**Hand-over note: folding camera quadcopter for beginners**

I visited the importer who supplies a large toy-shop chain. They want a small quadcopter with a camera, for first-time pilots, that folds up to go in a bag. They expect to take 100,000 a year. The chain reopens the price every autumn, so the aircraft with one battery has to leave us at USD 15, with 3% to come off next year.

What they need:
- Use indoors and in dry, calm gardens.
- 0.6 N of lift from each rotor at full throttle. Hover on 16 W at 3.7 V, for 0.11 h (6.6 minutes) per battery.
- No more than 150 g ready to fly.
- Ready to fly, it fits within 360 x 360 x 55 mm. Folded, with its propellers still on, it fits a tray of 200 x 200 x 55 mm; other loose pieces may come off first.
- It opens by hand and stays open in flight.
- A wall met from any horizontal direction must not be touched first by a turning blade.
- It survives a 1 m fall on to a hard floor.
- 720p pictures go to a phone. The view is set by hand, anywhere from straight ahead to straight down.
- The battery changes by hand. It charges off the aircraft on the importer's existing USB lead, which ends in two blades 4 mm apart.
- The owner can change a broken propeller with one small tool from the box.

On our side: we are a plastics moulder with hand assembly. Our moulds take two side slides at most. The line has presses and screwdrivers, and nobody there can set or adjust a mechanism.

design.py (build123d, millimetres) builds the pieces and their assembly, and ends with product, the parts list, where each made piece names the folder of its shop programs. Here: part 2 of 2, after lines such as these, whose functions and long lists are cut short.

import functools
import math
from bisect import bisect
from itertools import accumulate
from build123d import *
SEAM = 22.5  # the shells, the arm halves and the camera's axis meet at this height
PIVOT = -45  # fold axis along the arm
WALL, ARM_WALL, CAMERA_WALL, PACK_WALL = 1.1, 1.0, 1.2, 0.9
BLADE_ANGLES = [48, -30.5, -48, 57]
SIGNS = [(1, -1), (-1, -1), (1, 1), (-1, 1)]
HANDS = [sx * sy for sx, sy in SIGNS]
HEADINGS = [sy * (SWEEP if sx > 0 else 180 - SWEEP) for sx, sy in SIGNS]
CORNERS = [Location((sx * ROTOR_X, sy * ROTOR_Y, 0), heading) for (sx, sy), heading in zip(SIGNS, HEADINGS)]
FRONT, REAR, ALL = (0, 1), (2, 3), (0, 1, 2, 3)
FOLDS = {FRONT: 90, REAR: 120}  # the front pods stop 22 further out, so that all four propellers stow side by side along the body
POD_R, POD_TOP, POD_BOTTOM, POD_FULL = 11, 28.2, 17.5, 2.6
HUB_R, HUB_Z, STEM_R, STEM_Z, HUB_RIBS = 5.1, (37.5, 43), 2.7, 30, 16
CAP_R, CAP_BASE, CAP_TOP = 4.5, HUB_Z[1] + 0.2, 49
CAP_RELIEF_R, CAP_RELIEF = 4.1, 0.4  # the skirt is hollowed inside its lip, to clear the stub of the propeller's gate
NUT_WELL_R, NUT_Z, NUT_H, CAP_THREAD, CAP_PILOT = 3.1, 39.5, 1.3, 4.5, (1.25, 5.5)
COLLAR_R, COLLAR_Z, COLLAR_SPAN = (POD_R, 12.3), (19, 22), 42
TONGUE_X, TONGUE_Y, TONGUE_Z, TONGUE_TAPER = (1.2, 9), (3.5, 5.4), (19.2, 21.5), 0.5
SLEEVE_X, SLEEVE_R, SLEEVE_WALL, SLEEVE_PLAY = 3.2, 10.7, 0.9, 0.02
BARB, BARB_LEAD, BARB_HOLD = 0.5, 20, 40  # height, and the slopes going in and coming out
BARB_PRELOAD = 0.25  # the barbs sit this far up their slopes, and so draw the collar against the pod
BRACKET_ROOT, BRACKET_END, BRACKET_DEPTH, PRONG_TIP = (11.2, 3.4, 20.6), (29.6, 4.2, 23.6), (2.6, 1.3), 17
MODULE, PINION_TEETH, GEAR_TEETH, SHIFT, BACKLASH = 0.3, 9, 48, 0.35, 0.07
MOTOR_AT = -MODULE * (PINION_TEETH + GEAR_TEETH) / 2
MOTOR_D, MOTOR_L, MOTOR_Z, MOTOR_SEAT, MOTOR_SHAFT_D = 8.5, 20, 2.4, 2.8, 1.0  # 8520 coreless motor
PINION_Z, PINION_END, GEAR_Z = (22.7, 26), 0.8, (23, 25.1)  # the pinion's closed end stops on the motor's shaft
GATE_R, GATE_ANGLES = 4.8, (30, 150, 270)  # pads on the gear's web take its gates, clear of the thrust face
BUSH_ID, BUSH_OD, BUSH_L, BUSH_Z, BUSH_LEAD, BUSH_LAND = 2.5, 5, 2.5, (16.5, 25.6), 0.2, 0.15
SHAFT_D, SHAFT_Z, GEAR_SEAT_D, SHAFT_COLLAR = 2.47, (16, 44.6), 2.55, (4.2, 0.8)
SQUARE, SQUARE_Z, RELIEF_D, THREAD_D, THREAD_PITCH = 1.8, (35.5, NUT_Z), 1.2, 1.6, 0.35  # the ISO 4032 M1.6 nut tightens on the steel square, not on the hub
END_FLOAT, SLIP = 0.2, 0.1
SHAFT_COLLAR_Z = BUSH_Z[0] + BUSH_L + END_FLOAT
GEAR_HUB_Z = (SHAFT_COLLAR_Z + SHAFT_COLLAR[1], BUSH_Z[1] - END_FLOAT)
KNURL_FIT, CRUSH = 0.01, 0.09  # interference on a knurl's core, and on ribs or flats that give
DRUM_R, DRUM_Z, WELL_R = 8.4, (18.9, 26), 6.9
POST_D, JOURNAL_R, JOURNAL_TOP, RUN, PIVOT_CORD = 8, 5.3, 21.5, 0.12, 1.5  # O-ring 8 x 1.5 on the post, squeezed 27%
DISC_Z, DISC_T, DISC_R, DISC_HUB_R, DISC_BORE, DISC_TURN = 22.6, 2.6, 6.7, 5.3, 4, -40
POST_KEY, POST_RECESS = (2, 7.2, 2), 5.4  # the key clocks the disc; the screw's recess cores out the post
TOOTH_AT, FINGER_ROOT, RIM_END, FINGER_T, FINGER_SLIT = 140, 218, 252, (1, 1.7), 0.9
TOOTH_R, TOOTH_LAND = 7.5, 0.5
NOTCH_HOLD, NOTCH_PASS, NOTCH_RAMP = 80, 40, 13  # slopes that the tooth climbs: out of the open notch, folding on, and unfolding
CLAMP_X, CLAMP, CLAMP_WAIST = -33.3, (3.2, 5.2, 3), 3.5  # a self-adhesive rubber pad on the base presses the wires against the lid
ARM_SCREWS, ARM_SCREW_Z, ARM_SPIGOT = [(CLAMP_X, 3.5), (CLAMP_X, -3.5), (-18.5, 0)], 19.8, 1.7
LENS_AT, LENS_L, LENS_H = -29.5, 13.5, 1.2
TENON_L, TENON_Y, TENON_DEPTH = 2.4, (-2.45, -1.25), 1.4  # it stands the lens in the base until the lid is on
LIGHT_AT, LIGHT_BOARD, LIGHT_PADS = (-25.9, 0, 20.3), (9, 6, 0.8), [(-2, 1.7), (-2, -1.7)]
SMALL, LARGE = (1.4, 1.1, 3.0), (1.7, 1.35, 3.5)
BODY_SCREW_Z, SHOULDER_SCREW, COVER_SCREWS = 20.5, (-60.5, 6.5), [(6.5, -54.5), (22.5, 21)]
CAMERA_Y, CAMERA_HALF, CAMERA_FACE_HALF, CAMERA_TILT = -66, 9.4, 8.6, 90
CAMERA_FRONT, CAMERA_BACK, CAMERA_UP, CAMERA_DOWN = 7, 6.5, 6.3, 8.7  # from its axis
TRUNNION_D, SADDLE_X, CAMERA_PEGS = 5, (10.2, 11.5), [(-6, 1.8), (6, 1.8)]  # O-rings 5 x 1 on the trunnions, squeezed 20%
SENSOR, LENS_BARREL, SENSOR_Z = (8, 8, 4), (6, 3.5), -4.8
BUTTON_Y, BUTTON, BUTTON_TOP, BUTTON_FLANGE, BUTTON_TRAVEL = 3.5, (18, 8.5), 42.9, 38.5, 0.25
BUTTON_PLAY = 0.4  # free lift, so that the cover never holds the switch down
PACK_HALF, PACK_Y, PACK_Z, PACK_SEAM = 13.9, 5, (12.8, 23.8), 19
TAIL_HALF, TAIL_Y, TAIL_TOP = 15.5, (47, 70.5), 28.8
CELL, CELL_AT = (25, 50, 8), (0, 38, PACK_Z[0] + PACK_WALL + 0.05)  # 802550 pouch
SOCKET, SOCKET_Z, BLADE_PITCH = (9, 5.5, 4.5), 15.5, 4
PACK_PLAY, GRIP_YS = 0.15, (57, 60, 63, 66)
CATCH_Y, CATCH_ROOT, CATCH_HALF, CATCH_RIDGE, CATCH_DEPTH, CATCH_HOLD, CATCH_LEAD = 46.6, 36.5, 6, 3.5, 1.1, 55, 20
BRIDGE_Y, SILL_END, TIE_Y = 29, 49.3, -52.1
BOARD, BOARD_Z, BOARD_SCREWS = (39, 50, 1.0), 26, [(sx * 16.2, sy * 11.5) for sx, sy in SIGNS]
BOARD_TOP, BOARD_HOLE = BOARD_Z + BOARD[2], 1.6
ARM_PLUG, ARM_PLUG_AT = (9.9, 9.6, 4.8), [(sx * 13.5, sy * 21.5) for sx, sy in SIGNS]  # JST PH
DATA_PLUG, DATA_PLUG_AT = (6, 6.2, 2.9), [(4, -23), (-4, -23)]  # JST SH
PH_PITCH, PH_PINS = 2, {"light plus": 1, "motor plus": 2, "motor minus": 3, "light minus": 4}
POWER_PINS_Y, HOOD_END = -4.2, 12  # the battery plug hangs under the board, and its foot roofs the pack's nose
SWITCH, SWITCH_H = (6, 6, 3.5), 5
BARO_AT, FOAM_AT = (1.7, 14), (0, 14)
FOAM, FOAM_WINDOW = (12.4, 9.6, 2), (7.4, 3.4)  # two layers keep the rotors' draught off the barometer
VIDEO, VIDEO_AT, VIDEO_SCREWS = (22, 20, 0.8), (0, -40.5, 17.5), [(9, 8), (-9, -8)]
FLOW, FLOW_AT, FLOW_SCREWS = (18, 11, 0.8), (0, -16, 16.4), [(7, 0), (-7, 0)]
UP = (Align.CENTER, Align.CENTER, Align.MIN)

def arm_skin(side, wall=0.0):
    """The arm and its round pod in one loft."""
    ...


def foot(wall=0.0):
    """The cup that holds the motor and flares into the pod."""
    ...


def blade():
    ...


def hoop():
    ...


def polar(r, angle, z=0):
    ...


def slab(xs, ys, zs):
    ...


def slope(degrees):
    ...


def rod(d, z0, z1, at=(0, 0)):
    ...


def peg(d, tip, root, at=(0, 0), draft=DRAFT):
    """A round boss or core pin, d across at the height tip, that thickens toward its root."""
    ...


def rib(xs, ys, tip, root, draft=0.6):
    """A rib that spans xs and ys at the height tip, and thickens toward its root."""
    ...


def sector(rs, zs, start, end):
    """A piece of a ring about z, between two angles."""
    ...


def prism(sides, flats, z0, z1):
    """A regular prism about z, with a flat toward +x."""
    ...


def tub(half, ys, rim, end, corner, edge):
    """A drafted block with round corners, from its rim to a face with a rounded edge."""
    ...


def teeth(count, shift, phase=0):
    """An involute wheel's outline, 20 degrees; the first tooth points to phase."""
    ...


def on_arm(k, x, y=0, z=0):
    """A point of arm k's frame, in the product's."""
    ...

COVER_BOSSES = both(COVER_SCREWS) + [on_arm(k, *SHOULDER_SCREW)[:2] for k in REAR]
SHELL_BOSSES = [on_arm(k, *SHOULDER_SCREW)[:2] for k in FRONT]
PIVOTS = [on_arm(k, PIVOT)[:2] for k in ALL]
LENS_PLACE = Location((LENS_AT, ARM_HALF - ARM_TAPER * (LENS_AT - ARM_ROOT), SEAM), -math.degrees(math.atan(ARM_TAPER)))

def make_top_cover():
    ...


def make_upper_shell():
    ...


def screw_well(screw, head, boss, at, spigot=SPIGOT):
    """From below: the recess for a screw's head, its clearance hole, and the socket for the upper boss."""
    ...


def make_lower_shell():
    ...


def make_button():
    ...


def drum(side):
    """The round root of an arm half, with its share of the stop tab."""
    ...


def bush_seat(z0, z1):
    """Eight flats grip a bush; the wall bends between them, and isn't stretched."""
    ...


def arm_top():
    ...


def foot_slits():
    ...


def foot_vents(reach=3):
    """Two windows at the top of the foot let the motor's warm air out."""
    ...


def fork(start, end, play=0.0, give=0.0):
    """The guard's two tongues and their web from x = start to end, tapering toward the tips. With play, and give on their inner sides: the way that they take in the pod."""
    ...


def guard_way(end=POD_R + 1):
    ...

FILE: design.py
@functools.cache
def arm_base():
    bush, motor = BUSH_Z[0], (MOTOR_AT, 0)
    sleeve_y, sleeve_floor = (TONGUE_Y[0] - BARB - 2 * SLIP - SLEEVE_WALL, TONGUE_Y[1] + SLIP + SLEEVE_WALL), TONGUE_Z[0] - SLIP - SLEEVE_WALL
    with BuildPart() as inside:
        # Four ribs guide the motor into its seat, where it stands on their heels
        add([rib((3.2, 5.7 if angle == 0 else 7.5), (-0.5, 0.5), 18, 0).moved(Location((*motor, 0), angle)) for angle in range(0, 360, 90)])
        add([rod(MOTOR_D - CRUSH, MOTOR_Z, SEAM, motor), peg(MOTOR_D - CRUSH, MOTOR_Z + MOTOR_SEAT, SEAM, motor, 0.6)], mode=Mode.SUBTRACT)
        add(Solid.make_cone(MOTOR_D / 2 - 0.1, MOTOR_D / 2 + 0.4, 0.9, Plane((*motor, 17.1))), mode=Mode.SUBTRACT)
        add([peg(BUSH_OD + 2.3, bush + BUSH_L, 0, draft=0.6), *(rib((1.8, SLEEVE_X + 1), (side * (sleeve_y[0] + SLIP), side * 3), bush + BUSH_L, 11) for side in (1, -1))])
        add(peg(BUSH_OD - 1, 0, bush + BUSH_L, draft=0.6), mode=Mode.SUBTRACT)
        add([*(peg(5.3, SEAM + 2, 15, at) for at in ARM_SCREWS), rib((CLAMP_X - 1.2, CLAMP_X + 1.2), (-9, 9), SEAM + 2, 15)])
        add([rib((SLEEVE_X, POD_R), [side * y for y in sleeve_y], SEAM, 11) for side in (1, -1)])
        add(rib((CLAMP_X - LENS_AT, TENON_L / 2 + 1), (TENON_Y[0] - 1, 0), 0, -6).moved(LENS_PLACE))
        x, _, z = LIGHT_AT
        length, width, thick = LIGHT_BOARD
        add([rib((x + end - 0.5, x + end + 0.5), (-8, 8), z + thick + 0.3, 15) for end in (-2.5, 2.5)])  # cradle of the light board
        add(rib((x - 1.2 - length / 2, x + 1.2 + length / 2), (-0.5, 0.5), z + thick + 0.3, 15))
        add(slab((x - length / 2 - 0.2, x + length / 2 + 0.2), (-width / 2 - 0.2, width / 2 + 0.2), (z, SEAM + 3)), mode=Mode.SUBTRACT)
    with BuildPart() as room:
        add([arm_skin(-1, ARM_WALL), foot(ARM_WALL)])
        add(inside.part, mode=Mode.SUBTRACT)
    with BuildPart() as part:
        add([arm_skin(-1), foot()])
        add(rib((0, POD_R), (-sleeve_y[1], sleeve_y[1]), sleeve_floor, SEAM, 1) & peg(2 * SLEEVE_R, sleeve_floor, SEAM))  # floor of the guard's sleeves
        add(room.part, mode=Mode.SUBTRACT)
        add(drum(-1))
        with BuildSketch(Plane.XZ):  # journal, O-ring seat and the groove that evens the wall
            bore = POST_D / 2 + RUN
            Polygon((0, 17), (WELL_R, 17), (WELL_R - 0.1, JOURNAL_TOP - WALL), (JOURNAL_R, JOURNAL_TOP - WALL), (JOURNAL_R - 0.05, DRUM_Z[0]), (bore + 0.3, DRUM_Z[0]), (bore, DRUM_Z[0] + 0.3),
                    (bore, JOURNAL_TOP), (WELL_R, JOURNAL_TOP), (WELL_R, SEAM), (0, SEAM), align=None)
        well = revolve(axis=Axis.Z, mode=Mode.PRIVATE)
        add(well.moved(Pos(PIVOT, 0, 0)), mode=Mode.SUBTRACT)
        add([screw_well(SMALL, ARM_SCREW_Z, 3.1, at, ARM_SPIGOT) for at in ARM_SCREWS], mode=Mode.SUBTRACT)
        add([bush_seat(bush, SEAM), Solid.make_cone(BUSH_OD / 2 - 0.1, BUSH_OD / 2 + 0.3, 0.4, Plane.XY.offset(bush + BUSH_L - 0.4))], mode=Mode.SUBTRACT)
        add([*foot_slits(), *foot_vents(), guard_way()], mode=Mode.SUBTRACT)
        add(slab((-TENON_L / 2 - 0.03, TENON_L / 2 + 0.03), (TENON_Y[0] - 0.03, TENON_Y[1] + 0.03), (-TENON_DEPTH - 2 * SLIP, 0)).moved(LENS_PLACE), mode=Mode.SUBTRACT)
    return part.part


def other_hand(shape):
    with BuildPart() as part:
        add(shape)
        mirror(about=Plane.XZ, mode=Mode.REPLACE)
    return part.part


def make_arm_top_a():
    return arm_top()


def make_arm_top_b():
    return other_hand(arm_top())


def make_arm_base_a():
    return arm_base()


def make_arm_base_b():
    return other_hand(arm_base())


def make_pivot_disc():
    """Its rim is cut back to the hub all along the way that the arm's wires take. Turned over, it serves the other hand."""
    tip, half = TOOTH_AT - 6, TOOTH_LAND / 2
    near, far = (DISC_R - thick - FINGER_SLIT / 2 for thick in FINGER_T)
    with BuildPart() as part:
        add([rod(2 * DISC_HUB_R, 0, DISC_T), sector((DISC_HUB_R - 1, DISC_R), (0, DISC_T), tip, RIM_END)])
        with BuildSketch(Plane.XY.rotated((0, 0, TOOTH_AT))) as tooth:
            high = TOOTH_R - DISC_R + 0.4
            Polygon((TOOTH_R - high, -half - high / 3), (TOOTH_R, -half), (TOOTH_R, half), (TOOTH_R - high, half + high / slope(NOTCH_HOLD)), align=None)
            fillet(tooth.vertices().group_by(Axis.X)[-1], 0.2)
        extrude(amount=DISC_T)
        with BuildSketch():  # the window behind the finger, the bore and the keyway
            with BuildLine():
                arc = ThreePointArc(polar(near, tip - 8), polar((near + far) / 2, (tip + FINGER_ROOT) / 2), polar(far, FINGER_ROOT))
                Line(arc @ 1, arc @ 0)
            make_face()
            SlotArc(arc, FINGER_SLIT)
            Circle(DISC_BORE / 2)
            Rectangle(POST_KEY[0] + 0.05, POST_KEY[1] + 2 * SLIP)
        extrude(amount=DISC_T, mode=Mode.SUBTRACT)
    return part.part


def clamp_outline():
    """Waisted, so that it stays between two screw bosses."""
    x, y, waist = CLAMP[0] / 2, CLAMP[1] / 2, CLAMP_WAIST / 2
    return [(x, -y), (x, y), (0, waist), (-x, y), (-x, -y), (0, -waist)]


def make_wire_clamp():
    with BuildPart() as part:
        with BuildSketch():
            Polygon(*clamp_outline(), align=None)
        extrude(amount=CLAMP[2])
    return part.part


def make_light_lens():
    with BuildPart() as part:
        add(slab((-LENS_L / 2, LENS_L / 2), (TENON_Y[0], -0.05), (0, LENS_H)))
        add(slab((-LENS_L / 2, LENS_L / 2), (TENON_Y[0], -1.45), (0, LENS_H + 0.4)))  # heel behind the wall
        add(slab((-TENON_L / 2, TENON_L / 2), TENON_Y, (-TENON_DEPTH, 0)))
        chamfer(part.edges().group_by(Axis.Z)[0], 0.2)
    return part.part


def make_light_board():
    with BuildPart() as part:
        Box(*LIGHT_BOARD, align=UP)
    return part.part


# ---------------------------------------------------------------- rotors
def make_pinion():
    with BuildPart() as part:
        extrude(teeth(PINION_TEETH, SHIFT), PINION_Z[1] - PINION_Z[0], dir=(0, 0, 1))
        bore = MOTOR_SHAFT_D - KNURL_FIT
        add([rod(bore, 0, PINION_Z[1] - PINION_Z[0] - PINION_END), Solid.make_cone(bore / 2 + 0.15, bore / 2, 0.3)], mode=Mode.SUBTRACT)
    return part.part


def make_main_gear():
    low, high = GEAR_Z
    with BuildPart() as part:
        extrude(teeth(GEAR_TEETH, -SHIFT, 180 / GEAR_TEETH).moved(Pos(0, 0, low)), high - low, dir=(0, 0, 1))
        add([rod(11.4, low, low + 0.55), rod(11.4, high - 0.55, high)], mode=Mode.SUBTRACT)
        add([peg(4.6, end, low + 1) for end in GEAR_HUB_Z])
        add([peg(1.3, GEAR_HUB_Z[1], low + 1, tuple(polar(GATE_R, angle))) for angle in GATE_ANGLES])
        with Locations((0, 0, BUSH_Z[1])):
            with PolarLocations(4.1, 6):
                Hole(1)
            Hole((GEAR_SEAT_D - 2 * KNURL_FIT) / 2)
        chamfer(part.edges().group_by(Axis.Z)[0].sort_by(SortBy.RADIUS)[0], 0.3)
    return part.part


def make_rotor_shaft():
    """The gear is pressed over a knurl down to the collar, which also carries the rotor at rest. The journals are ground."""
    (foot_z, tip), (collar, _), (seat, seat_end), r = SHAFT_Z, SHAFT_COLLAR, GEAR_HUB_Z, SHAFT_D / 2
    with BuildPart() as part:
        with BuildSketch(Plane.XZ):
            Polygon((0, foot_z), (r - 0.3, foot_z), (r, foot_z + 0.4), (r, SHAFT_COLLAR_Z), (collar / 2, SHAFT_COLLAR_Z), (collar / 2, seat), (GEAR_SEAT_D / 2, seat), (GEAR_SEAT_D / 2, seat_end - 0.4), (r, seat_end - 0.2),
                    (r, NUT_Z - 0.15), (r - 0.1, NUT_Z), (RELIEF_D / 2, NUT_Z), (RELIEF_D / 2, NUT_Z + THREAD_PITCH), (THREAD_D / 2, NUT_Z + THREAD_PITCH), (THREAD_D / 2, tip - 0.2), (THREAD_D / 2 - 0.2, tip), (0, tip), align=None)
        revolve(axis=Axis.Z)
        with BuildSketch(Plane.XY.offset(SQUARE_Z[0])):
            Circle(SHAFT_D)
            Rectangle(SQUARE, SQUARE, mode=Mode.SUBTRACT)
        extrude(amount=SQUARE_Z[1] - SQUARE_Z[0], mode=Mode.SUBTRACT)
    return part.part


def make_bush():
    bore, land, mouth = BUSH_ID / 2, BUSH_ID / 2 + BUSH_LAND, BUSH_ID / 2 + BUSH_LAND + BUSH_LEAD
    with BuildPart() as part:
        with BuildSketch(Plane.XZ):  # each lead-in ends in a land, for the punch
            Polygon((bore, BUSH_LEAD), (land, BUSH_LEAD), (mouth, 0), (BUSH_OD / 2, 0), (BUSH_OD / 2, BUSH_L), (mouth, BUSH_L), (land, BUSH_L - BUSH_LEAD), (bore, BUSH_L - BUSH_LEAD), align=None)
        revolve(axis=Axis.Z)
    return part.part


@functools.cache
def propeller():
    """Seen from above it turns anticlockwise."""
    low, high = HUB_Z
    with BuildPart() as part:
        with BuildSketch(Plane.XZ):
            Polygon((0, STEM_Z), (STEM_R - 0.1, STEM_Z), (STEM_R + 0.05, low - 0.6), (HUB_R - 0.8, low), (HUB_R, low + 0.8), (HUB_R - 0.1, high), (0, high), align=None)
        revolve(axis=Axis.Z)
        add([blade(), blade().rotate(Axis.Z, 180)])
        ribs = [360 * (k + 0.5) / HUB_RIBS for k in range(HUB_RIBS)]
        add([peg(0.8, high - 0.3, low + 0.9, tuple(polar(HUB_R - 0.15, a))) for a in ribs if 40 < a % 180 < 140])
        # Well of the nut; bore and square are a push fit on the shaft
        add([rod(2 * NUT_WELL_R, NUT_Z, high), peg(SHAFT_D - KNURL_FIT, SQUARE_Z[0], STEM_Z, draft=0.5), prism(4, SQUARE, *SQUARE_Z) & rod(SHAFT_D - KNURL_FIT, *SQUARE_Z)], mode=Mode.SUBTRACT)
        add(Solid.make_cone(SHAFT_D / 2 + 0.35, SHAFT_D / 2, 0.5, Plane.XY.offset(STEM_Z)), mode=Mode.SUBTRACT)
    return part.part


def make_propeller_a():
    return propeller()


def make_propeller_b():
    return other_hand(propeller())


def make_cap():
    """It screws on the shaft's end and jams the nut."""
    base, seat, (pilot, depth) = CAP_BASE, NUT_Z + NUT_H, CAP_PILOT
    with BuildPart() as part:
        with BuildSketch(Plane.XZ):
            with BuildLine():
                Spline((CAP_R, base), (3.4, base + 2.7), (1.5, CAP_TOP - 0.7), (0, CAP_TOP), tangents=((-0.15, 1), (-1, 0)))
                # Tapped boss and hollow
                Polyline((0, CAP_TOP), (0, seat + depth + 0.3 * pilot), (pilot / 2, seat + depth), (pilot / 2, seat + CAP_THREAD), (THREAD_D / 2, seat + CAP_THREAD), (THREAD_D / 2, seat),
                         (1.85, seat), (1.9, base + 1.8), (2.7, base + 1.8), (CAP_R - 1.2, base + CAP_RELIEF), (CAP_RELIEF_R, base + CAP_RELIEF), (CAP_RELIEF_R, base), (CAP_R, base))
            make_face()
        revolve(axis=Axis.Z)
    return part.part


def bracket_rod(side, wide=1.4, below=0.5, above=0.5):
    return Solid.make_loft([Wire.make_polygon([(x, side * y + a * wide / 2, z + b * deep) for a, b in ((-1, -below), (1, -below), (1, above), (-1, above))])
                            for (x, y, z), deep in zip((BRACKET_ROOT, BRACKET_END), BRACKET_DEPTH)], ruled=True)


def make_guard():
    x, y, z = BRACKET_END
    with BuildPart() as part:
        add([sector(COLLAR_R, COLLAR_Z, -COLLAR_SPAN, COLLAR_SPAN), hoop()])
        with BuildSketch(Plane.XY.offset(z - 0.5)):  # bow of the pronged bracket
            SlotArc(Edge.make_three_point_arc((x + 1.1, -y - 1.8), (x - 1.1, 0), (x + 1.1, y + 1.8)), 1)
        extrude(amount=1)
        for side in (1, -1):
            add([bracket_rod(side), rod(2.4, z - 0.8, z + 0.8, (x, side * y)), peg(1, PRONG_TIP, z, (x, side * y), 1)])
        add(fork(TONGUE_X[0], POD_R + 1) & rod(sum(COLLAR_R), *COLLAR_Z))
        with BuildSketch(Plane.XY.offset(TONGUE_Z[0] + 0.2)):  # barbs
            face, heel = TONGUE_Y[1], SLEEVE_X + BARB_PRELOAD
            crest = heel - BARB / slope(BARB_HOLD)
            Polygon((heel, face - 0.5), (heel, face), (crest, face + BARB), (crest - 0.2, face + BARB), (TONGUE_X[0], face + BARB - (crest - 0.2 - TONGUE_X[0]) * slope(BARB_LEAD)), (TONGUE_X[0], face - 0.5), align=None)
            mirror(about=Plane.XZ)
        extrude(amount=TONGUE_Z[1] - TONGUE_Z[0] - 0.4)
    return part.part


# ---------------------------------------------------------------- camera and battery
def camera_block(side, wall=0.0):
    """The front (-1) or back (1) half of the camera's housing, about its axis and looking down; with a wall, the room inside."""
    deep, half, lean = (CAMERA_BACK, CAMERA_HALF - 0.3, 0.1) if side > 0 else (CAMERA_FRONT, CAMERA_FACE_HALF, 0.1)
    with BuildPart() as part:
        with BuildSketch(Plane.YZ) as outline:
            y, up, down = side * (deep - wall), CAMERA_UP - wall, wall - CAMERA_DOWN
            Polygon(*[(0, down), (y, down + lean), (y, up - lean), (0, up)][::side], align=None)
            ends = outline.vertices().group_by(Axis.X)[-1 if side > 0 else 0].sort_by(Axis.Y)
            fillet(ends[-1], 2.8 - wall)
            fillet(ends[0], 1.9 - wall)
        extrude(amount=CAMERA_HALF + 1, both=True)
        with BuildSketch():
            Polygon(*[(wall + 0.15 - CAMERA_HALF, 0), (CAMERA_HALF - 0.15 - wall, 0), (half - wall, side * (deep + 0.5)), (wall - half, side * (deep + 0.5))][::side], align=None)
        extrude(amount=10, both=True, mode=Mode.INTERSECT)
        cheeks = part.faces().sort_by(Axis.X)
        fillet([e for face in (cheeks[0], cheeks[-1]) for e in face.edges() if abs(e.center().Y) > 0.01], 1.5 - wall)
    return part.part


def camera_openings():
    return rod(LENS_BARREL[0] + 0.2, -CAMERA_DOWN - 1, -CAMERA_DOWN + 1.6), slab((-2.8, 2.8), (-0.6, 0.6), (CAMERA_UP - 1.6, CAMERA_UP + 1))


def camera_half(side):
    across = Plane((0, 0, 0), x_dir=(-side, 0, 0), z_dir=(0, side, 0))
    wall, (wide, _, high) = (CAMERA_BACK if side > 0 else CAMERA_FRONT) - CAMERA_WALL / 2, SENSOR
    with BuildPart() as part:
        add(camera_block(side))
        add(camera_block(side, CAMERA_WALL), mode=Mode.SUBTRACT)
        # Half of each trunnion with the O-ring's seat, the clamp of the sensor, and the pegs that locate the halves
        r, inner, end = TRUNNION_D / 2, CAMERA_HALF - 0.8, SADDLE_X[1] + 0.6
        with BuildSketch(Plane.XZ):
            Polygon((inner, 0), (end, 0), (end - 0.1, r), (CAMERA_HALF, r), (CAMERA_HALF - 0.03, r + 1.1), (inner, r + 1.1), align=None)
            mirror(about=Plane.YZ)
        revolve(axis=Axis((0, 0, 0), (-side, 0, 0)), revolution_arc=180)
        add([across * rib((x - 0.65, x + 0.65), (SENSOR_Z - 1.3, SENSOR_Z + high + 1.3), wide / 2 - 1.4, wall) for x in (-3.2, 3.2)])
        add(slab((-wide / 2, wide / 2), (-wide / 2, wide / 2), (SENSOR_Z, SENSOR_Z + high)), mode=Mode.SUBTRACT)
        add([across * peg(3.2 if side > 0 else 4, 0, wall, at) for at in CAMERA_PEGS])
        if side > 0:
            add([across * rod(1.5 - SLIP, -2.4, 0, at) for at in CAMERA_PEGS])
        else:
            add([across * rod(1.5, 0, 2.9, at) for at in CAMERA_PEGS], mode=Mode.SUBTRACT)
        add(camera_openings(), mode=Mode.SUBTRACT)
    return part.part


def make_camera_front():
    return camera_half(-1)


def make_camera_back():
    return camera_half(1)


def pack(side, wall=0.0):
    """One half of the battery's case with its tail; with a wall, the room inside."""
    body, tail = (PACK_Z[1], TAIL_TOP) if side > 0 else (PACK_Z[0], PACK_Z[0])
    return (tub(PACK_HALF - wall, (PACK_Y + wall, TAIL_Y[0] + 8), PACK_SEAM, body - side * wall, 2.5 - wall, 1.6 - wall)
            + tub(TAIL_HALF - wall, (TAIL_Y[0] + wall, TAIL_Y[1] - wall), PACK_SEAM, tail - side * wall, 5.5 - wall, (3.8 if side > 0 else 2.3) - wall))


def blade_slots():
    """Two funnels in the pack's nose find the plug's blades."""
    with BuildPart() as part:
        with BuildSketch(Plane.XY.offset(SOCKET_Z + 0.6)):
            with Locations([(side * BLADE_PITCH / 2, PACK_Y) for side in (1, -1)]):
                Polygon((1.3, -0.3), (0.5, PACK_WALL - 0.2), (0.5, PACK_WALL + 0.3), (-0.5, PACK_WALL + 0.3), (-0.5, PACK_WALL - 0.2), (-1.3, -0.3), align=None)
        extrude(amount=PACK_SEAM - SOCKET_Z - 0.6)
    return part.solids()


def make_battery_lid():
    inner = PACK_WALL + 0.1
    with BuildPart() as room:  # roots of the lips, and a rib that keeps the socket down
        add(pack(1, PACK_WALL))
        for side in (1, -1):
            add(rib((side * (TAIL_HALF - 2 * inner), side * TAIL_HALF), (58, 63), PACK_SEAM, TAIL_TOP), mode=Mode.SUBTRACT)
            add(rib((side * 6.5, side * 10.5), (PACK_Y, PACK_Y + 2 * inner), PACK_SEAM, TAIL_TOP), mode=Mode.SUBTRACT)
        add(rib((-0.5, 0.5), (PACK_Y, PACK_Y + SOCKET[1]), SOCKET_Z + SOCKET[2], TAIL_TOP), mode=Mode.SUBTRACT)
    with BuildPart() as part:
        add(pack(1))
        add(room.part, mode=Mode.SUBTRACT)
        for side in (1, -1):  # lips that locate it for welding
            add(slab((side * (TAIL_HALF - 2 * inner), side * (TAIL_HALF - inner)), (58, 63), (PACK_SEAM - 1, PACK_SEAM)))
            add(slab((side * 6.5, side * 10.5), (PACK_Y + inner, PACK_Y + 2 * inner), (PACK_SEAM - 1, PACK_SEAM)))
    return part.part


def make_battery_base():
    front, floor, half = PACK_Y + PACK_WALL, PACK_Z[0], SOCKET[0] / 2
    back = front + SOCKET[1]
    with BuildPart() as part:
        add(pack(-1))
        add(pack(-1, PACK_WALL), mode=Mode.SUBTRACT)
        add([rib((side * (half - 0.7), side * (half + PACK_WALL)), (front - 0.3, back + 0.6), SOCKET_Z + 1.5, floor + 0.7) for side in (1, -1)])  # seats of the socket
        add(rib((-half - 1.5, half + 1.5), (back + 0.05, back + PACK_WALL + 0.15), CELL_AT[2] + CELL[2], floor + 0.7))  # shields the pouch
        add(slab((-half, half), (front, back), (SOCKET_Z, PACK_SEAM)), mode=Mode.SUBTRACT)
        add(blade_slots(), mode=Mode.SUBTRACT)
        with BuildSketch(Plane.YZ):  # the tooth that the catch holds
            heel = CATCH_Y + SLIP / slope(CATCH_HOLD)
            tip = heel - CATCH_DEPTH / slope(CATCH_HOLD)
            Polygon((heel, floor), (tip - 0.4 - CATCH_DEPTH / slope(CATCH_LEAD), floor), (tip - 0.4, floor - CATCH_DEPTH), (tip, floor - CATCH_DEPTH), align=None)
        extrude(amount=CATCH_RIDGE - 0.5, both=True)
        add([rib((-9, 9), (y - 0.45, y + 0.45), floor - 0.5, floor, 20) for y in GRIP_YS])  # thumb grip
    return part.part


# ---------------------------------------------------------------- boards
def make_flight_board():
    with BuildPart() as part:
        Box(*BOARD, align=UP)
        with Locations(BOARD_SCREWS):
            Hole(BOARD_HOLE / 2)
    return part.part


def make_barometer_frame():
    with BuildPart() as part:
        with BuildSketch():
            RectangleRounded(*FOAM[:2], 1)
            RectangleRounded(*FOAM_WINDOW, 0.5, mode=Mode.SUBTRACT)
        extrude(amount=FOAM[2])
    return part.part


def make_barometer_pad():
    with BuildPart() as part:
        with BuildSketch():
            RectangleRounded(*FOAM[:2], 1)
        extrude(amount=FOAM[2])
    return part.part


# ---------------------------------------------------------------- bought parts
def make_screw(d, length):
    """Pan-head thread-forming screw with a cross recess."""
    with BuildPart() as part:
        Cylinder(0.95 * d, 0.8 * d, align=UP)
        fillet(part.edges().group_by(Axis.Z)[-1], 0.3 * d)
        add([rod(d, 0.8 * d - length, 0), Solid.make_cone(0.15, d / 2, 0.8 * d, Plane.XY.offset(-length))])
        with Locations((0, 0, 0.3 * d)):
            for turn in (0, 90):
                Box(d, 0.22 * d, d, rotation=(0, 0, turn), align=UP, mode=Mode.SUBTRACT)
    return part.part


def make_nut():
    with BuildPart() as part:
        with BuildSketch():
            RegularPolygon(1.6, 6, major_radius=False)
            Circle(THREAD_D / 2, mode=Mode.SUBTRACT)
        extrude(amount=NUT_H)
    return part.part


def make_o_ring(bore, cord):
    with BuildPart() as part:
        Torus((bore + cord) / 2, cord / 2)
    return part.part


def make_motor():
    with BuildPart() as part:
        Cylinder(MOTOR_D / 2, MOTOR_L, align=UP)
        chamfer(part.edges().group_by(Axis.Z)[-1], 0.3)
        add(rod(MOTOR_SHAFT_D + 0.06, 2, MOTOR_L), mode=Mode.SUBTRACT)
    return part.part


def make_motor_shaft():  # the knurl at its end is drawn plain
    with BuildPart() as part:
        add(rod(MOTOR_SHAFT_D, 2.05, PINION_Z[1] - PINION_END - MOTOR_Z))
        chamfer(part.edges().group_by(Axis.Z)[-1], 0.15)
    return part.part


def make_camera_module():
    with BuildPart() as part:
        Box(*SENSOR, align=(Align.CENTER, Align.CENTER, Align.MAX))
        add(rod(LENS_BARREL[0], 0, LENS_BARREL[1]))
        add(Solid.make_cone(0.9, 1.9, 0.6, Plane.XY.offset(LENS_BARREL[1] - 0.6)), mode=Mode.SUBTRACT)
    return part.part


def module_board(size, holes):
    with BuildPart() as part:
        with BuildSketch():
            RectangleRounded(*size[:2], 1)
            with Locations(holes):
                Circle(BOARD_HOLE / 2, mode=Mode.SUBTRACT)
        extrude(amount=size[2])
    return part.part


def make_video_module():
    top = VIDEO[2]
    with BuildPart() as part:
        add(module_board(VIDEO, VIDEO_SCREWS))
        add([slab((1, 8), (-4, 3), (top, top + 0.9)), slab((-9, -1), (-4, 5), (top, top + 1.6))])  # encoder and radio
        add([slab((-5, 5), (-9.5, -6), (top, top + 1.2)), slab((1, 7), (5.5, VIDEO[1] / 2), (top, top + DATA_PLUG[2]))])  # ribbon socket and plug
    return part.part


def make_flow_module():
    top = FLOW[2]
    with BuildPart() as part:
        add(module_board(FLOW, FLOW_SCREWS))
        add([slab((-3.5, 3.5), (-3.5, 3.5), (-1.8, 0)), rod(LENS_BARREL[0], -4.2, 0), slab((-5, 1), (-5.5, -1.5), (top, top + DATA_PLUG[2]))])
        add(Solid.make_cone(1.9, 0.9, 0.6, Plane.XY.offset(-4.2)), mode=Mode.SUBTRACT)
    return part.part


def make_cell():
    with BuildPart() as part:
        Box(*CELL, align=UP)
        fillet(part.edges().filter_by(Axis.Y), 2)
    return part.part


def contact_blades(grow=0.0):
    return [slab((x - 0.25 - grow, x + 0.25 + grow), (-0.2, 4.5 + 4 * grow), (1.3 - grow, 3.2 + grow)) for x in (BLADE_PITCH / 2, -BLADE_PITCH / 2)]


def make_battery_plug():
    """A right-angle blade header that hangs from the board."""
    # Without its two pins, which are soldered through the board
    board, roof, end = BOARD_Z - SOCKET_Z, PACK_Z[1] + PACK_PLAY - SOCKET_Z, HOOD_END - PACK_Y
    with BuildPart() as part:
        add(contact_blades())
        chamfer(part.edges().filter_by(Axis.X).group_by(Axis.Y)[-1], 0.6)
        with BuildSketch(Plane.YZ):
            heel = POWER_PINS_Y - 1.5 - PACK_Y
            Polygon((-0.2, 0.5), (-0.2, roof), (end - 2, roof), (end, board - 0.7), (end, board), (heel, board), (heel, roof), (-2.7, roof), (-2.7, 0.5), align=None)
        extrude(amount=SOCKET[0] / 2 - 1, both=True)
    return part.part


def make_battery_socket():
    with BuildPart() as part:
        with Locations((0, PACK_WALL, 0)):
            Box(*SOCKET, align=(Align.CENTER, Align.MIN, Align.MIN))
        add(contact_blades(0.03), mode=Mode.SUBTRACT)
        chamfer([e for hole in part.faces().sort_by(Axis.Y)[0].inner_wires() for e in hole.edges()], 0.5)
    return part.part


def make_plug(size):
    """A side-entry header with its keyed plug in it; the wires leave toward -y."""
    # Header and plug are one solid, without the pins, which are clipped 1 under the board
    wide, long, high = size
    with BuildPart() as part:
        add(slab((-wide / 2, wide / 2), (2 - long / 2, long / 2), (0, high)))
        add(slab((0.4 - wide / 2, wide / 2 - 0.4), (-long / 2, 0), (0.4, high - 0.4)))
        add(slab((-1, 1), (-long / 2, 0), (0.4, high)))
    return part.part


def make_switch():
    with BuildPart() as part:
        Box(*SWITCH, align=UP)
        add(rod(3.6, SWITCH[2] - 1 - BUTTON_TRAVEL, SWITCH[2]), mode=Mode.SUBTRACT)
    return part.part


def make_switch_plunger():
    with BuildPart() as part:
        add(rod(3.5, SWITCH[2] - 1, SWITCH_H))
    return part.part


# ---------------------------------------------------------------- wiring
def lead(d, colour, start, end, points):
    """A cable through (body, point) pairs, which leaves along start and arrives along end."""
    spots = [Vector(p) for _, p in points]
    ways = [Vector(start), *((b - a).normalized() + (c - b).normalized() for a, b, c in zip(spots, spots[1:], spots[2:])), Vector(end)]
    return {"d": d, "finish": f"{colour} plastic", "through": [[body, [round(v, 2) for v in p], [round(v, 3) for v in w.normalized()]] for (body, _), p, w in zip(points, spots, ways)]}


def light_place(k):
    """A light board is turned so that its lamp lies on the side of the lens."""
    return CORNERS[k] * Location(LIGHT_AT, 180 if HANDS[k] > 0 else 0)


def pin_x(k, role):
    """Where this pin of arm k's plug lies; the rear plugs are turned round."""
    return ARM_PLUG_AT[k][0] + SIGNS[k][1] * PH_PITCH * (2.5 - PH_PINS[role])


def arm_leads(k):
    """Two motor wires and two light wires: along the arm, over the clamp, round the hinge's boss and through the shoulder to one plug.
    The gears reverse the motor, so an anticlockwise propeller A takes a clockwise motor (red plus, blue minus), and a propeller B an anticlockwise one (white plus, black minus)."""
    sy, arm, hand, wires = SIGNS[k][1], f"arm {k + 1}", HANDS[k], []
    way = lambda *v: Vector(on_arm(k, *v)) - Vector(on_arm(k, 0, 0, 0))
    for s, role, colour in zip((1, -1), ("motor plus", "motor minus"), ("red", "blue") if hand > 0 else ("white", "black")):
        route = [(MOTOR_AT + 0.8, 1.5, 1.95), (-4.7, 2.1, 1.7), (-3.6, 2.4, 3.6), (-3.8, 2.9, 10), (-4.2, 3.4, 16.5), (-6.4, 5.2, 20.4), (-10, 6, 22), (-14, 4.7, 22.9), (-18.5, 3, 23.4), (-26, 1.6, 24.3)]
        wires.append((0.9, role, colour, [on_arm(k, x, s * y, z) for x, y, z in route], 0.46 * s, way(1, 0.2 * s, -0.3)))
    for s, role, colour, pad in zip((-1, 1), ("light plus", "light minus"), ("yellow", "green"), LIGHT_PADS):
        wires.append((0.5, role, colour, [tuple((light_place(k) * Pos(*pad, LIGHT_BOARD[2] + 0.25)).position)], 1.2 * s, way(-1, -0.1 * s, 0.6)))
    leads = []
    for d, role, colour, route, lane, start in wires:
        inside = [*route, *(on_arm(k, x, lane, SEAM + CLAMP[2] - 0.45) for x in (CLAMP_X + 2.4, CLAMP_X - 2, PIVOT + WELL_R))]
        over = 0.9 * lane  # leads that change sides pass over each other
        body = [on_arm(k, *p) for p in [(PIVOT + 3.8, lane - 2.8, 26), (PIVOT - 0.5, lane - 4.6, 26.6), (PIVOT - DRUM_R, lane - 3.6, 27.3), (-64, lane - 2.4, 28.2), (-76, lane - 2, 29.2 + over)]]
        plug = (pin_x(k, role), ARM_PLUG_AT[k][1] + sy * ARM_PLUG[1] / 2, BOARD_TOP + ARM_PLUG[2] / 2)
        leads.append(lead(d, colour, start, (0, -sy, 0), [*((arm, p) for p in inside), *(("frame", p) for p in [*body, plug])]))
    return leads

def body_leads():
    on = lambda body, *points: [(body, p) for p in points]
    (video_x, plug_y), (flow_x, _) = DATA_PLUG_AT
    mouth, high = plug_y - DATA_PLUG[1] / 2, BOARD_TOP + DATA_PLUG[2] / 2
    video_z, flow_z = VIDEO_AT[2] + 2.6, FLOW_AT[2] + 2.4
    leads = [  # four cores in one sheath each
        lead(1.2, "grey", (0, -1, 0), (0, 1, 0), on("frame", (video_x, mouth, high), (video_x, -36, high), (video_x, -40.5, 24.5), (video_x, -36, video_z), (video_x, VIDEO_AT[1] + 5.5, video_z))),
        lead(1.2, "grey", (0, -1, 0), (0, 1, 0), on("frame", (flow_x, mouth, high), (-3.3, -31.6, 23), (-2.5, mouth, flow_z), (-2, FLOW_AT[1] - FLOW[1] / 2, flow_z)))]
    for x in (-1.5, -0.5, 0.5, 1.5):  # the camera's flat ribbon, drawn as four strands
        leads.append(lead(0.3, "orange", (0, 0, 1), (0, 1, 0), on("camera", (x, CAMERA_Y, SEAM + SENSOR_Z + SENSOR[2]), (x, CAMERA_Y, SEAM + CAMERA_UP + 0.3))
                          + on("frame", (x, -62.5, 32), (x, -57, 30), (x, -55, 22), (x, VIDEO_AT[1] - 9.5, VIDEO_AT[2] + 1.4))))
    for side, colour in ((1, "red"), (-1, "black")):
        leads.append(lead(1.4, colour, (0, -1, 0), (-side, 0, 0), on("battery", (side * 8.3, CELL_AT[1] - CELL[1] / 2, 18.2), (side * SOCKET[0] / 2, 8.7, 18.2))))
    return leads


if __name__ == "__main__":
    ARMS_A, ARMS_B = ([k for k in ALL if HANDS[k] == hand] for hand in (1, -1))
    FLIP = Rot(180, 0, 0)
    rotors = [Location(c.position, angle) for c, angle in zip(CORNERS, BLADE_ANGLES)]
    pivots = [c * Pos(PIVOT, 0, 0) for c in CORNERS]
    motors = [c * Pos(MOTOR_AT, 0, MOTOR_Z) for c in CORNERS]
    lenses = [c * (LENS_PLACE if hand > 0 else Location((LENS_AT, -LENS_PLACE.position.Y, SEAM), 180 - LENS_PLACE.orientation.Z)) for c, hand in zip(CORNERS, HANDS)]
    discs = [p * Location((0, 0, DISC_Z), hand * DISC_TURN) * (Location() if hand > 0 else Pos(0, 0, DISC_T) * FLIP) for p, hand in zip(pivots, HANDS)]
    camera = Pos(0, CAMERA_Y, SEAM)
    board_screws = [Pos(x + at[0], y + at[1], at[2] + size[2]) for at, size, holes in ((FLOW_AT, FLOW, FLOW_SCREWS), (VIDEO_AT, VIDEO, VIDEO_SCREWS), ((0, 0, BOARD_Z), BOARD, BOARD_SCREWS)) for x, y in holes]
    arm_screw, body_screw = make_screw(SMALL[0], 5), make_screw(LARGE[0], 6)
    top_a, top_b, base_a, base_b, propeller_a, propeller_b = make_arm_top_a(), make_arm_top_b(), make_arm_base_a(), make_arm_base_b(), make_propeller_a(), make_propeller_b()
    disc, lens, light, pinion, gear, shaft, bush = make_pivot_disc(), make_light_lens(), make_light_board(), make_pinion(), make_main_gear(), make_rotor_shaft(), make_bush()
    cap, guard, motor, motor_shaft, nut, clamp = make_cap(), make_guard(), make_motor(), make_motor_shaft(), make_nut(), make_wire_clamp()
    pivot_ring, camera_ring, arm_plug, data_plug = make_o_ring(POST_D, PIVOT_CORD), make_o_ring(TRUNNION_D, 1), make_plug(ARM_PLUG), make_plug(DATA_PLUG)

    assembly = Compound(children=[
        Location() * make_lower_shell(),  # Lower shell-1
        Location() * make_upper_shell(),  # Upper shell-1
        Location() * make_top_cover(),  # Top cover-1
        Pos(0, BUTTON_Y, 0) * make_button(),  # Button-1
        *[CORNERS[k] * base_a for k in ARMS_A],  # Arm base A
        *[CORNERS[k] * base_b for k in ARMS_B],  # Arm base B
        *[CORNERS[k] * top_a for k in ARMS_A],  # Arm top A
        *[CORNERS[k] * top_b for k in ARMS_B],  # Arm top B
        *[place * disc for place in discs],  # Pivot disc
        *[p * Pos(0, 0, (JOURNAL_TOP + DISC_Z) / 2) * pivot_ring for p in pivots],  # Pivot O-ring
        *[place * lens for place in lenses],  # Light lens
        *[light_place(k) * light for k in ALL],  # Light board
        *[c * Pos(CLAMP_X, 0, SEAM) * clamp for c in CORNERS],  # Wire clamp
        *[motors[k] * motor for k in ARMS_A],  # Motor
        *[motors[k] * motor_shaft for k in ARMS_A],  # Motor shaft
        *[motors[k] * motor for k in ARMS_B],  # CCW motor
        *[motors[k] * motor_shaft for k in ARMS_B],  # CCW motor shaft
        *[c * Pos(MOTOR_AT, 0, PINION_Z[0]) * pinion for c in CORNERS],  # Pinion
        *[c * gear for c in CORNERS],  # Main gear
        *[place * shaft for place in rotors],  # Rotor shaft
        *[c * Pos(0, 0, z) * bush for c in CORNERS for z in BUSH_Z],  # Bush
        *[rotors[k] * propeller_a for k in ARMS_A],  # Propeller A
        *[rotors[k] * propeller_b for k in ARMS_B],  # Propeller B
        *[place * Pos(0, 0, NUT_Z) * nut for place in rotors],  # Propeller nut
        *[place * cap for place in rotors],  # Cap
        *[c * guard for c in CORNERS],  # Guard
        camera * make_camera_front(),  # Camera front-1
        camera * make_camera_back(),  # Camera back-1
        camera * Pos(0, 0, SENSOR_Z) * FLIP * make_camera_module(),  # Camera module-1
        *[camera * Pos(side * (CAMERA_HALF + SADDLE_X[0]) / 2, 0, 0) * Rot(0, 90, 0) * camera_ring for side in (1, -1)],  # Camera O-ring
        Location() * make_battery_base(),  # Battery base-1
        Location() * make_battery_lid(),  # Battery lid-1
        Pos(CELL_AT) * make_cell(),  # Cell-1
        Pos(0, PACK_Y, SOCKET_Z) * make_battery_socket(),  # Battery socket-1
        Pos(0, PACK_Y, SOCKET_Z) * make_battery_plug(),  # Battery plug-1
        Pos(0, 0, BOARD_Z) * make_flight_board(),  # Flight board-1
        Pos(*FOAM_AT, BOARD_TOP) * make_barometer_frame(),  # Barometer frame-1
        Pos(*FOAM_AT, BOARD_TOP + FOAM[2]) * make_barometer_pad(),  # Barometer pad-1
        Pos(0, BUTTON_Y, BOARD_TOP) * make_switch(),  # Power switch-1
        Pos(0, BUTTON_Y, BOARD_TOP) * make_switch_plunger(),  # Switch plunger-1
        *[Location((x, y, BOARD_TOP), 180 if y > 0 else 0) * arm_plug for x, y in ARM_PLUG_AT],  # Arm plug
        *[Pos(x, y, BOARD_TOP) * data_plug for x, y in DATA_PLUG_AT],  # Data plug
        Pos(VIDEO_AT) * make_video_module(),  # Video module-1
        Pos(FLOW_AT) * make_flow_module(),  # Flow module-1
        *[c * Pos(x, y, ARM_SCREW_Z) * FLIP * arm_screw for c in CORNERS for x, y in ARM_SCREWS],  # Arm screw
        *[place * arm_screw for place in board_screws],  # Board screw
        *[Pos(x, y, BODY_SCREW_Z) * FLIP * body_screw for x, y in SHELL_BOSSES + COVER_BOSSES + PIVOTS],  # Body screw
    ])

    def made(name, material, finish):
        return {name: {"folder": name.lower().replace(" ", "_"), "material": material, "finish": finish}}

    def bought(name, what, finish, grams, material="PA6"):
        return {name: {"bought": what, "finish": finish, "material": material, "grams": grams}}

    def copies(name, first, count):
        return [f"{name}-{first + i}" for i in range(1, count + 1)]

    def put(names, way=(0, 0, 1), travel=30):
        return {"put": [names] if isinstance(names, str) else names, "from": list(way), "travel": travel}

    GREY, BLACK, DOWN = "#4b4b4d plastic", "#262627 plastic", (0, 0, -1)
    CW, CCW = (f"8520 coreless brushed motor 3.7 V 8 W, {way}, with knurled shaft end" for way in ("clockwise, red plus and blue minus leads", "anticlockwise, white plus and black minus leads"))
    TACT = "tact switch 6 x 6 x 5, 1.6 N, 12 V 50 mA"
    RATIO = GEAR_TEETH / PINION_TEETH
    GUARD_OFF = 180  # the guards are pulled right off before all four arms are folded for packing
    tag = {k: f"{letter}-{i + 1}" for letter, arms in (("A", ARMS_A), ("B", ARMS_B)) for i, k in enumerate(arms)}
    bodies = {
        "frame": ["Lower shell-1"],
        "camera": ["Camera front-1", "Camera back-1", "Camera module-1", *copies("Camera O-ring", 0, 2)],
        "button": ["Button-1", "Switch plunger-1"],  # the plunger stays behind when the button lifts
        "battery": ["Battery base-1", "Battery lid-1", "Cell-1", "Battery socket-1"]}
    joints = [
        {"name": "camera tilt", "type": "hinge", "on": "frame", "moves": "camera", "at": [0, CAMERA_Y, SEAM], "axis": [-1, 0, 0], "range": [0, CAMERA_TILT], "holds_by": ["Camera O-ring-1", "Lower shell-1"]},
        {"name": "power", "type": "slide", "on": "frame", "moves": "button", "at": [0, BUTTON_Y, BUTTON_FLANGE], "axis": [0, 0, -1], "range": [-BUTTON_PLAY, BUTTON_TRAVEL], "holds_by": ["Switch plunger-1", "Power switch-1"]},
        {"name": "battery", "type": "slide", "on": "frame", "moves": "battery", "at": [0, TAIL_Y[0], PACK_SEAM], "axis": [0, 1, 0], "range": [0, 52], "comes_out": True, "holds_by": ["Battery base-1", "Lower shell-1"]}]
    stops = [
        {"joint": "camera tilt", "at": 0, "between": ["Camera back-1", "Lower shell-1"]}, {"joint": "camera tilt", "at": CAMERA_TILT, "between": ["Camera front-1", "Upper shell-1"]},
        {"joint": "power", "at": -BUTTON_PLAY, "between": ["Button-1", "Top cover-1"]}, {"joint": "power", "at": BUTTON_TRAVEL, "between": ["Switch plunger-1", "Power switch-1"]},
        {"joint": "battery", "at": 0, "between": ["Battery base-1", "Lower shell-1"]}]
    joins = [
        ["Battery lid-1", "Battery base-1", "weld"],  # ultrasonic; the seam is drawn as welded, without its energy director
        ["Cell-1", "Battery base-1", "glue"],  # double-sided tape
        ["Camera front-1", "Camera back-1", "glue"],
        ["Button-1", "Switch plunger-1", "rests"], ["Barometer frame-1", "Flight board-1", "glue"], ["Barometer pad-1", "Barometer frame-1", "glue"],
        *[[name, "Flight board-1", "solder"] for name in ["Power switch-1", "Battery plug-1", *copies("Arm plug", 0, 4), *copies("Data plug", 0, 2)]]]
    limbs = [{"name": "battery catch", "of": "Lower shell-1", "box": [[-CATCH_HALF - 0.4, CATCH_ROOT, 9], [CATCH_HALF + 0.4, SILL_END + 1, 14]], "at": [0, CATCH_ROOT, 11], "axis": [-1, 0, 0], "range": [0, 6.5]}]
    followers = [{"joint": "battery catch", "between": ["battery catch", "Battery base-1"], "toward": -1}]
    # Each rotor hovers at 3950 rpm on 4.3 mN m and 1.2 A, and gives 0.6 N at 5300 rpm on 2 A.
    couples, drives, arm_steps = [], [], []
    fold = {k: angle for arms, angle in FOLDS.items() for k in arms}
    stowed = [round(HANDS[k] * (90 - BLADE_ANGLES[k]) + fold[k]) % 180 for k in ALL]  # turns that lay each propeller along the body once its arm is folded
    for k in ALL:
        n, hand, mate = k + 1, HANDS[k], (k + 2) % 4
        base, top, blades, (low_bush, high_bush), screws = f"Arm base {tag[k]}", f"Arm top {tag[k]}", f"Propeller {tag[k]}", copies("Bush", 2 * k, 2), copies("Arm screw", 3 * k, 3)
        can, armature = (f"{'Motor' if hand > 0 else 'CCW motor'}{part}-{tag[k][-1]}" for part in ("", " shaft"))
        first = {f"guard {n}": GUARD_OFF, f"rotor {n}": stowed[k], f"rotor {mate + 1}": stowed[mate]}
        if k in FRONT:  # the rear arms fold first
            first |= {f"guard {mate + 1}": GUARD_OFF, f"fold {mate + 1}": fold[mate]}
        bodies |= {
            f"arm {n}": [base, top, low_bush, high_bush, can, f"Light lens-{n}", f"Light board-{n}", f"Wire clamp-{n}", *screws],
            f"rotor {n}": [f"Rotor shaft-{n}", f"Main gear-{n}", blades, f"Propeller nut-{n}", f"Cap-{n}"],
            f"armature {n}": [armature, f"Pinion-{n}"],
            f"guard {n}": [f"Guard-{n}"]}
        joints += [
            {"name": f"fold {n}", "type": "hinge", "on": "frame", "moves": f"arm {n}", "at": on_arm(k, PIVOT, 0, SEAM), "axis": [0, 0, -hand], "range": [0, fold[k]],
             "holds_by": [f"Pivot O-ring-{n}", base], "lifted": True, "after": first},
            {"name": f"rotor {n}", "type": "hinge", "on": f"arm {n}", "moves": f"rotor {n}", "at": on_arm(k, 0, 0, SEAM), "axis": [0, 0, hand]},
            {"name": f"motor {n}", "type": "hinge", "on": f"arm {n}", "moves": f"armature {n}", "at": on_arm(k, MOTOR_AT, 0, SEAM), "axis": [0, 0, hand]},
            {"name": f"guard {n}", "type": "slide", "on": f"arm {n}", "moves": f"guard {n}", "at": on_arm(k, TONGUE_X[1], 0, sum(TONGUE_Z) / 2), "axis": tuple(polar(1, HEADINGS[k])), "range": [0, GUARD_OFF],
             "comes_out": True, "holds_by": [f"Guard-{n}", base]}]
        stops += [{"joint": f"fold {n}", "at": angle, "between": [base, "Lower shell-1"]} for angle in (0, fold[k])]
        couples.append({"follows": f"motor {n}", "drive": f"rotor {n}", "ratio": -RATIO, "between": [f"Pinion-{n}", f"Main gear-{n}"]})
        drives.append({"joint": f"rotor {n}", "by": [can, armature], "rated": 0.0045, "peak": 0.0075, "speed": 32000, "brake": False})
        limbs.append({"name": f"detent {n}", "of": f"Pivot disc-{n}", "box": [[-TOOTH_R, -3.2, -0.1], [-3.75, 6, DISC_T + 0.1]],
                      "at": tuple((discs[k] * Pos(polar(DISC_R - FINGER_T[1] / 2, FINGER_ROOT, DISC_T / 2))).position), "axis": [0, 0, -hand], "range": [0, 7]})
        followers.append({"joint": f"detent {n}", "between": [f"detent {n}", top], "toward": -1})
        joins += [[low_bush, base, "press"], [high_bush, top, "press"], [can, base, "press"], [f"Pinion-{n}", armature, "press"],
                  [f"Main gear-{n}", f"Rotor shaft-{n}", "press"], [f"Wire clamp-{n}", base, "glue"]]
        arm_steps += [
            {"group": f"drive {n}", "steps": [{"put": [can, armature]}, put(f"Pinion-{n}", travel=6)]},
            {"group": f"spindle {n}", "steps": [{"put": [f"Rotor shaft-{n}"]}, put(f"Main gear-{n}")]},
            {"group": f"lid {n}", "steps": [{"put": [top]}, put(high_bush, DOWN, 8)]},
            # The leads are laid over the clamp and stand up in the drum; the lid's ring comes down round them and their plug
            {"group": f"arm {n}", "steps": [{"put": [base]}, put([low_bush, f"Light board-{n}", f"Wire clamp-{n}", f"Light lens-{n}"], travel=10),
                                            put(f"@drive {n}"), put(f"@spindle {n}", travel=15), put(f"@lid {n}"), put(screws, DOWN, 10)]},
            put(f"@arm {n}")]
    spin = lambda turns: {f"rotor {k + 1}": 360 * turns for k in ALL}

    product = {
        "name": "Folding camera quadcopter",
        "yearly": 100000,
        "pieces": {
            **made("Lower shell", "ABS", GREY), **made("Upper shell", "ABS", GREY), **made("Top cover", "ABS", BLACK), **made("Button", "ABS", "#ff8a1e plastic"),
            **made("Arm base A", "ABS", GREY), **made("Arm base B", "ABS", GREY), **made("Arm top A", "ABS", GREY), **made("Arm top B", "ABS", GREY),
            **made("Pivot disc", "acetal (POM)", "white plastic"), **made("Light lens", "PC", "clear"), **made("Light board", "FR4", "white plastic"), **made("Wire clamp", "rubber", "black rubber"),
            **made("Pinion", "PA6", "white plastic"), **made("Main gear", "acetal (POM)", "white plastic"), **made("Bush", "sintered bronze", "bronze"),
            "Rotor shaft": {"folder": "rotor_shaft", "material": "cold-heading steel C10C", "finish": "nickel",
                            "threads": [{"male": True, "d": THREAD_D, "pitch": THREAD_PITCH, "from": [0, 0, SQUARE_Z[1] + THREAD_PITCH], "to": [0, 0, SHAFT_Z[1]]}]},
            **made("Propeller A", "PP", "#353536 plastic"), **made("Propeller B", "PP", "#353536 plastic"),
            "Cap": {"folder": "cap", "material": "ABS", "finish": "chrome",
                    "threads": [{"male": False, "d": THREAD_D, "pitch": THREAD_PITCH, "from": [0, 0, NUT_Z + NUT_H], "to": [0, 0, NUT_Z + NUT_H + CAP_THREAD]}]},
            "Guard": {"folder": "guard", "material": "PP", "finish": BLACK, "flexible": True},  # its tongues spring to let the barbs pass
            **made("Camera front", "ABS", BLACK), **made("Camera back", "ABS", BLACK), **made("Battery base", "ABS", "#353536 plastic"), **made("Battery lid", "ABS", "#353536 plastic"),
            **made("Flight board", "FR4", "green plastic"), **made("Barometer frame", "foam", "black foam"), **made("Barometer pad", "foam", "black foam"),
            **bought("Motor", CW, "nickel", 4.6, "steel DC01"), **bought("Motor shaft", CW, "steel", 0.13, "stainless steel 420"),
            **bought("CCW motor", CCW, "nickel", 4.6, "steel DC01"), **bought("CCW motor shaft", CCW, "steel", 0.13, "stainless steel 420"),
            **bought("Power switch", TACT, "black plastic", 0.15), **bought("Switch plunger", TACT, "black plastic", 0.03),
            **bought("Cell", "lithium polymer cell 802550, 3.7 V 600 mAh 25C, with protection board and thermistor", "aluminium", 13.7, "aluminium 1050-H14"),
            **bought("Battery socket", "2-pole blade socket, 4 mm pitch, 10 A", "black plastic", 0.4), **bought("Battery plug", "2-pole right-angle blade plug for a board, 4 mm pitch, 10 A", "black plastic", 0.7),
            **bought("Arm plug", "JST PH 4-pole side-entry header with plug, 2 A", "white plastic", 0.4), **bought("Data plug", "JST SH 4-pole side-entry header with plug, 1 A", "white plastic", 0.1),
            **bought("Camera module", "720p camera module 8 x 8 with lens and ribbon, 2.8 V", "black plastic", 0.5),
            **bought("Video module", "Wi-Fi video module 720p with aerial, 3.7 V 0.9 W", "red plastic", 1.8, "FR4"), **bought("Flow module", "optical flow sensor module with lens, 3 V 0.06 W", "green plastic", 0.7, "FR4"),
            "Pivot O-ring": {"bought": "ORING 8x1.5"}, "Camera O-ring": {"bought": "ORING 5x1"}, "Propeller nut": {"bought": "ISO4032 M1.6"},
            "Arm screw": {"bought": "TAPPING 1.4x5"}, "Board screw": {"bought": "TAPPING 1.4x5"}, "Body screw": {"bought": "TAPPING 1.7x6"}},
        "bodies": bodies, "joins": joins, "joints": joints, "stops": stops, "couples": couples, "drives": drives, "limbs": limbs, "followers": followers,
        "tools": [{"on": "Camera module-1", "at": [0, CAMERA_Y, SEAM - CAMERA_DOWN], "payload_kg": 0}],
        "balances": True,
        # Rails. VBAT: 3.7 V from the protected cell by the blade plug on the board, about 4 A in hover, 8.3 A at most.
        #   Motors 1 to 4: plus on pin 2 of each arm plug and minus on pin 3, by the motor's own 0.9 mm leads; switched low by Q1 to Q4, each over a 20 mOhm shunt.
        #     The controller reads the four shunts every millisecond and cuts the duty to keep each motor within 2 A, at start too; a blocked one (0.7 ohm) would draw 5.3 A.
        #     A motor that stays at that limit under half duty for 0.3 s is blocked, and all four are stopped.
        #   Lights 1 to 4: 10 mA each, plus on pin 1 of each arm plug and minus on pin 4, by 0.5 mm wires; switched low by Q5.
        # VSYS: VBAT through Q6, 0.3 A. The button turns Q6 on, and the controller holds it by Q7.
        #   Video module: 0.25 A and a serial link, by data plug 1. It feeds the camera through the ribbon.
        # +3V0: from VSYS by the regulator, 50 mA, for controller, gyro, barometer and radio, and for the flow module by data plug 2.
        # After a long press the controller stops the motors and lets go of the latch; the pull-downs then keep all gates shut.
        # In flight the controller holds the tilt to 15 degrees, so that the guards still lead the blades.
        "cables": [*(wire for k in ALL for wire in arm_leads(k)), *body_leads()],
        "order": [
            {"put": ["Lower shell-1"]},
            *arm_steps,
            put(copies("Pivot O-ring", 0, 4), travel=10), put(copies("Pivot disc", 0, 4), travel=10),
            {"group": "camera", "steps": [{"put": ["Camera back-1"]}, put("Camera module-1", (0, -1, 0), 12), put("Camera front-1", (0, -1, 0), 12), put("Camera O-ring-1", (1, 0, 0), 6), put("Camera O-ring-2", (-1, 0, 0), 6)]},
            put("@camera"), put(["Flow module-1", "Video module-1"]), put(copies("Board screw", 0, 4)),
            {"group": "board", "steps": [{"put": ["Flight board-1"]}, put(["Power switch-1", "Switch plunger-1"], travel=8), put([*copies("Arm plug", 0, 4), *copies("Data plug", 0, 2)], travel=8),
                                         put("Battery plug-1", DOWN, 8), put("Barometer frame-1", travel=8), put("Barometer pad-1", travel=8)]},
            put("@board"), put(copies("Board screw", 4, 4)),
            put("Upper shell-1"),
            # The rear arms' leads pass over the upper shell's bridge, so they are plugged in now, through the cover's opening
            put("Button-1"), put("Top cover-1"), put(copies("Body screw", 0, 12), DOWN, 20),
            put([f"Propeller {tag[k]}" for k in ALL]), put(copies("Propeller nut", 0, 4), travel=10), put(copies("Cap", 0, 4), travel=10),
            {"group": "battery", "steps": [{"put": ["Battery base-1"]}, put(["Cell-1", "Battery socket-1"], travel=12), put("Battery lid-1", travel=15)]},
            put("@battery", (0, 1, 0), 60), *(put(f"Guard-{k + 1}", tuple(polar(1, HEADINGS[k])), 12) for k in ALL)],
        "show": [
            {"move": {"power": BUTTON_TRAVEL}, "seconds": 0.3}, {"move": {"power": 0}, "light": True, "seconds": 0.3},
            {"move": {"camera tilt": CAMERA_TILT}, "seconds": 0.7},
            {"move": spin(8), "seconds": 2, "steady": True},
            {"move": {f"rotor {k + 1}": 360 * 9 + stowed[k] for k in ALL}, "seconds": 0.5},
            # With the guards on, one pair at a time folds as far as the first click
            {"move": {f"fold {k + 1}": FOLDS[FRONT] for k in FRONT}, "seconds": 0.7}, {"move": {f"fold {k + 1}": 0 for k in FRONT}, "seconds": 0.6},
            {"move": {f"fold {k + 1}": FOLDS[FRONT] for k in REAR}, "seconds": 0.7}, {"move": {**{f"fold {k + 1}": 0 for k in REAR}, "camera tilt": 0}, "seconds": 0.6}],
        "spec": {"size": [327, 327, 49], "grams": 134, "volts": 3.7, "watts": 16, "run_hours": 0.11,
                 "loads": [{"on": f"Propeller {tag[0]}", "newtons": 0.6, "way": [0, 0, 1], "at": on_arm(0, 0, 0, NUT_Z)}]}}  # full thrust
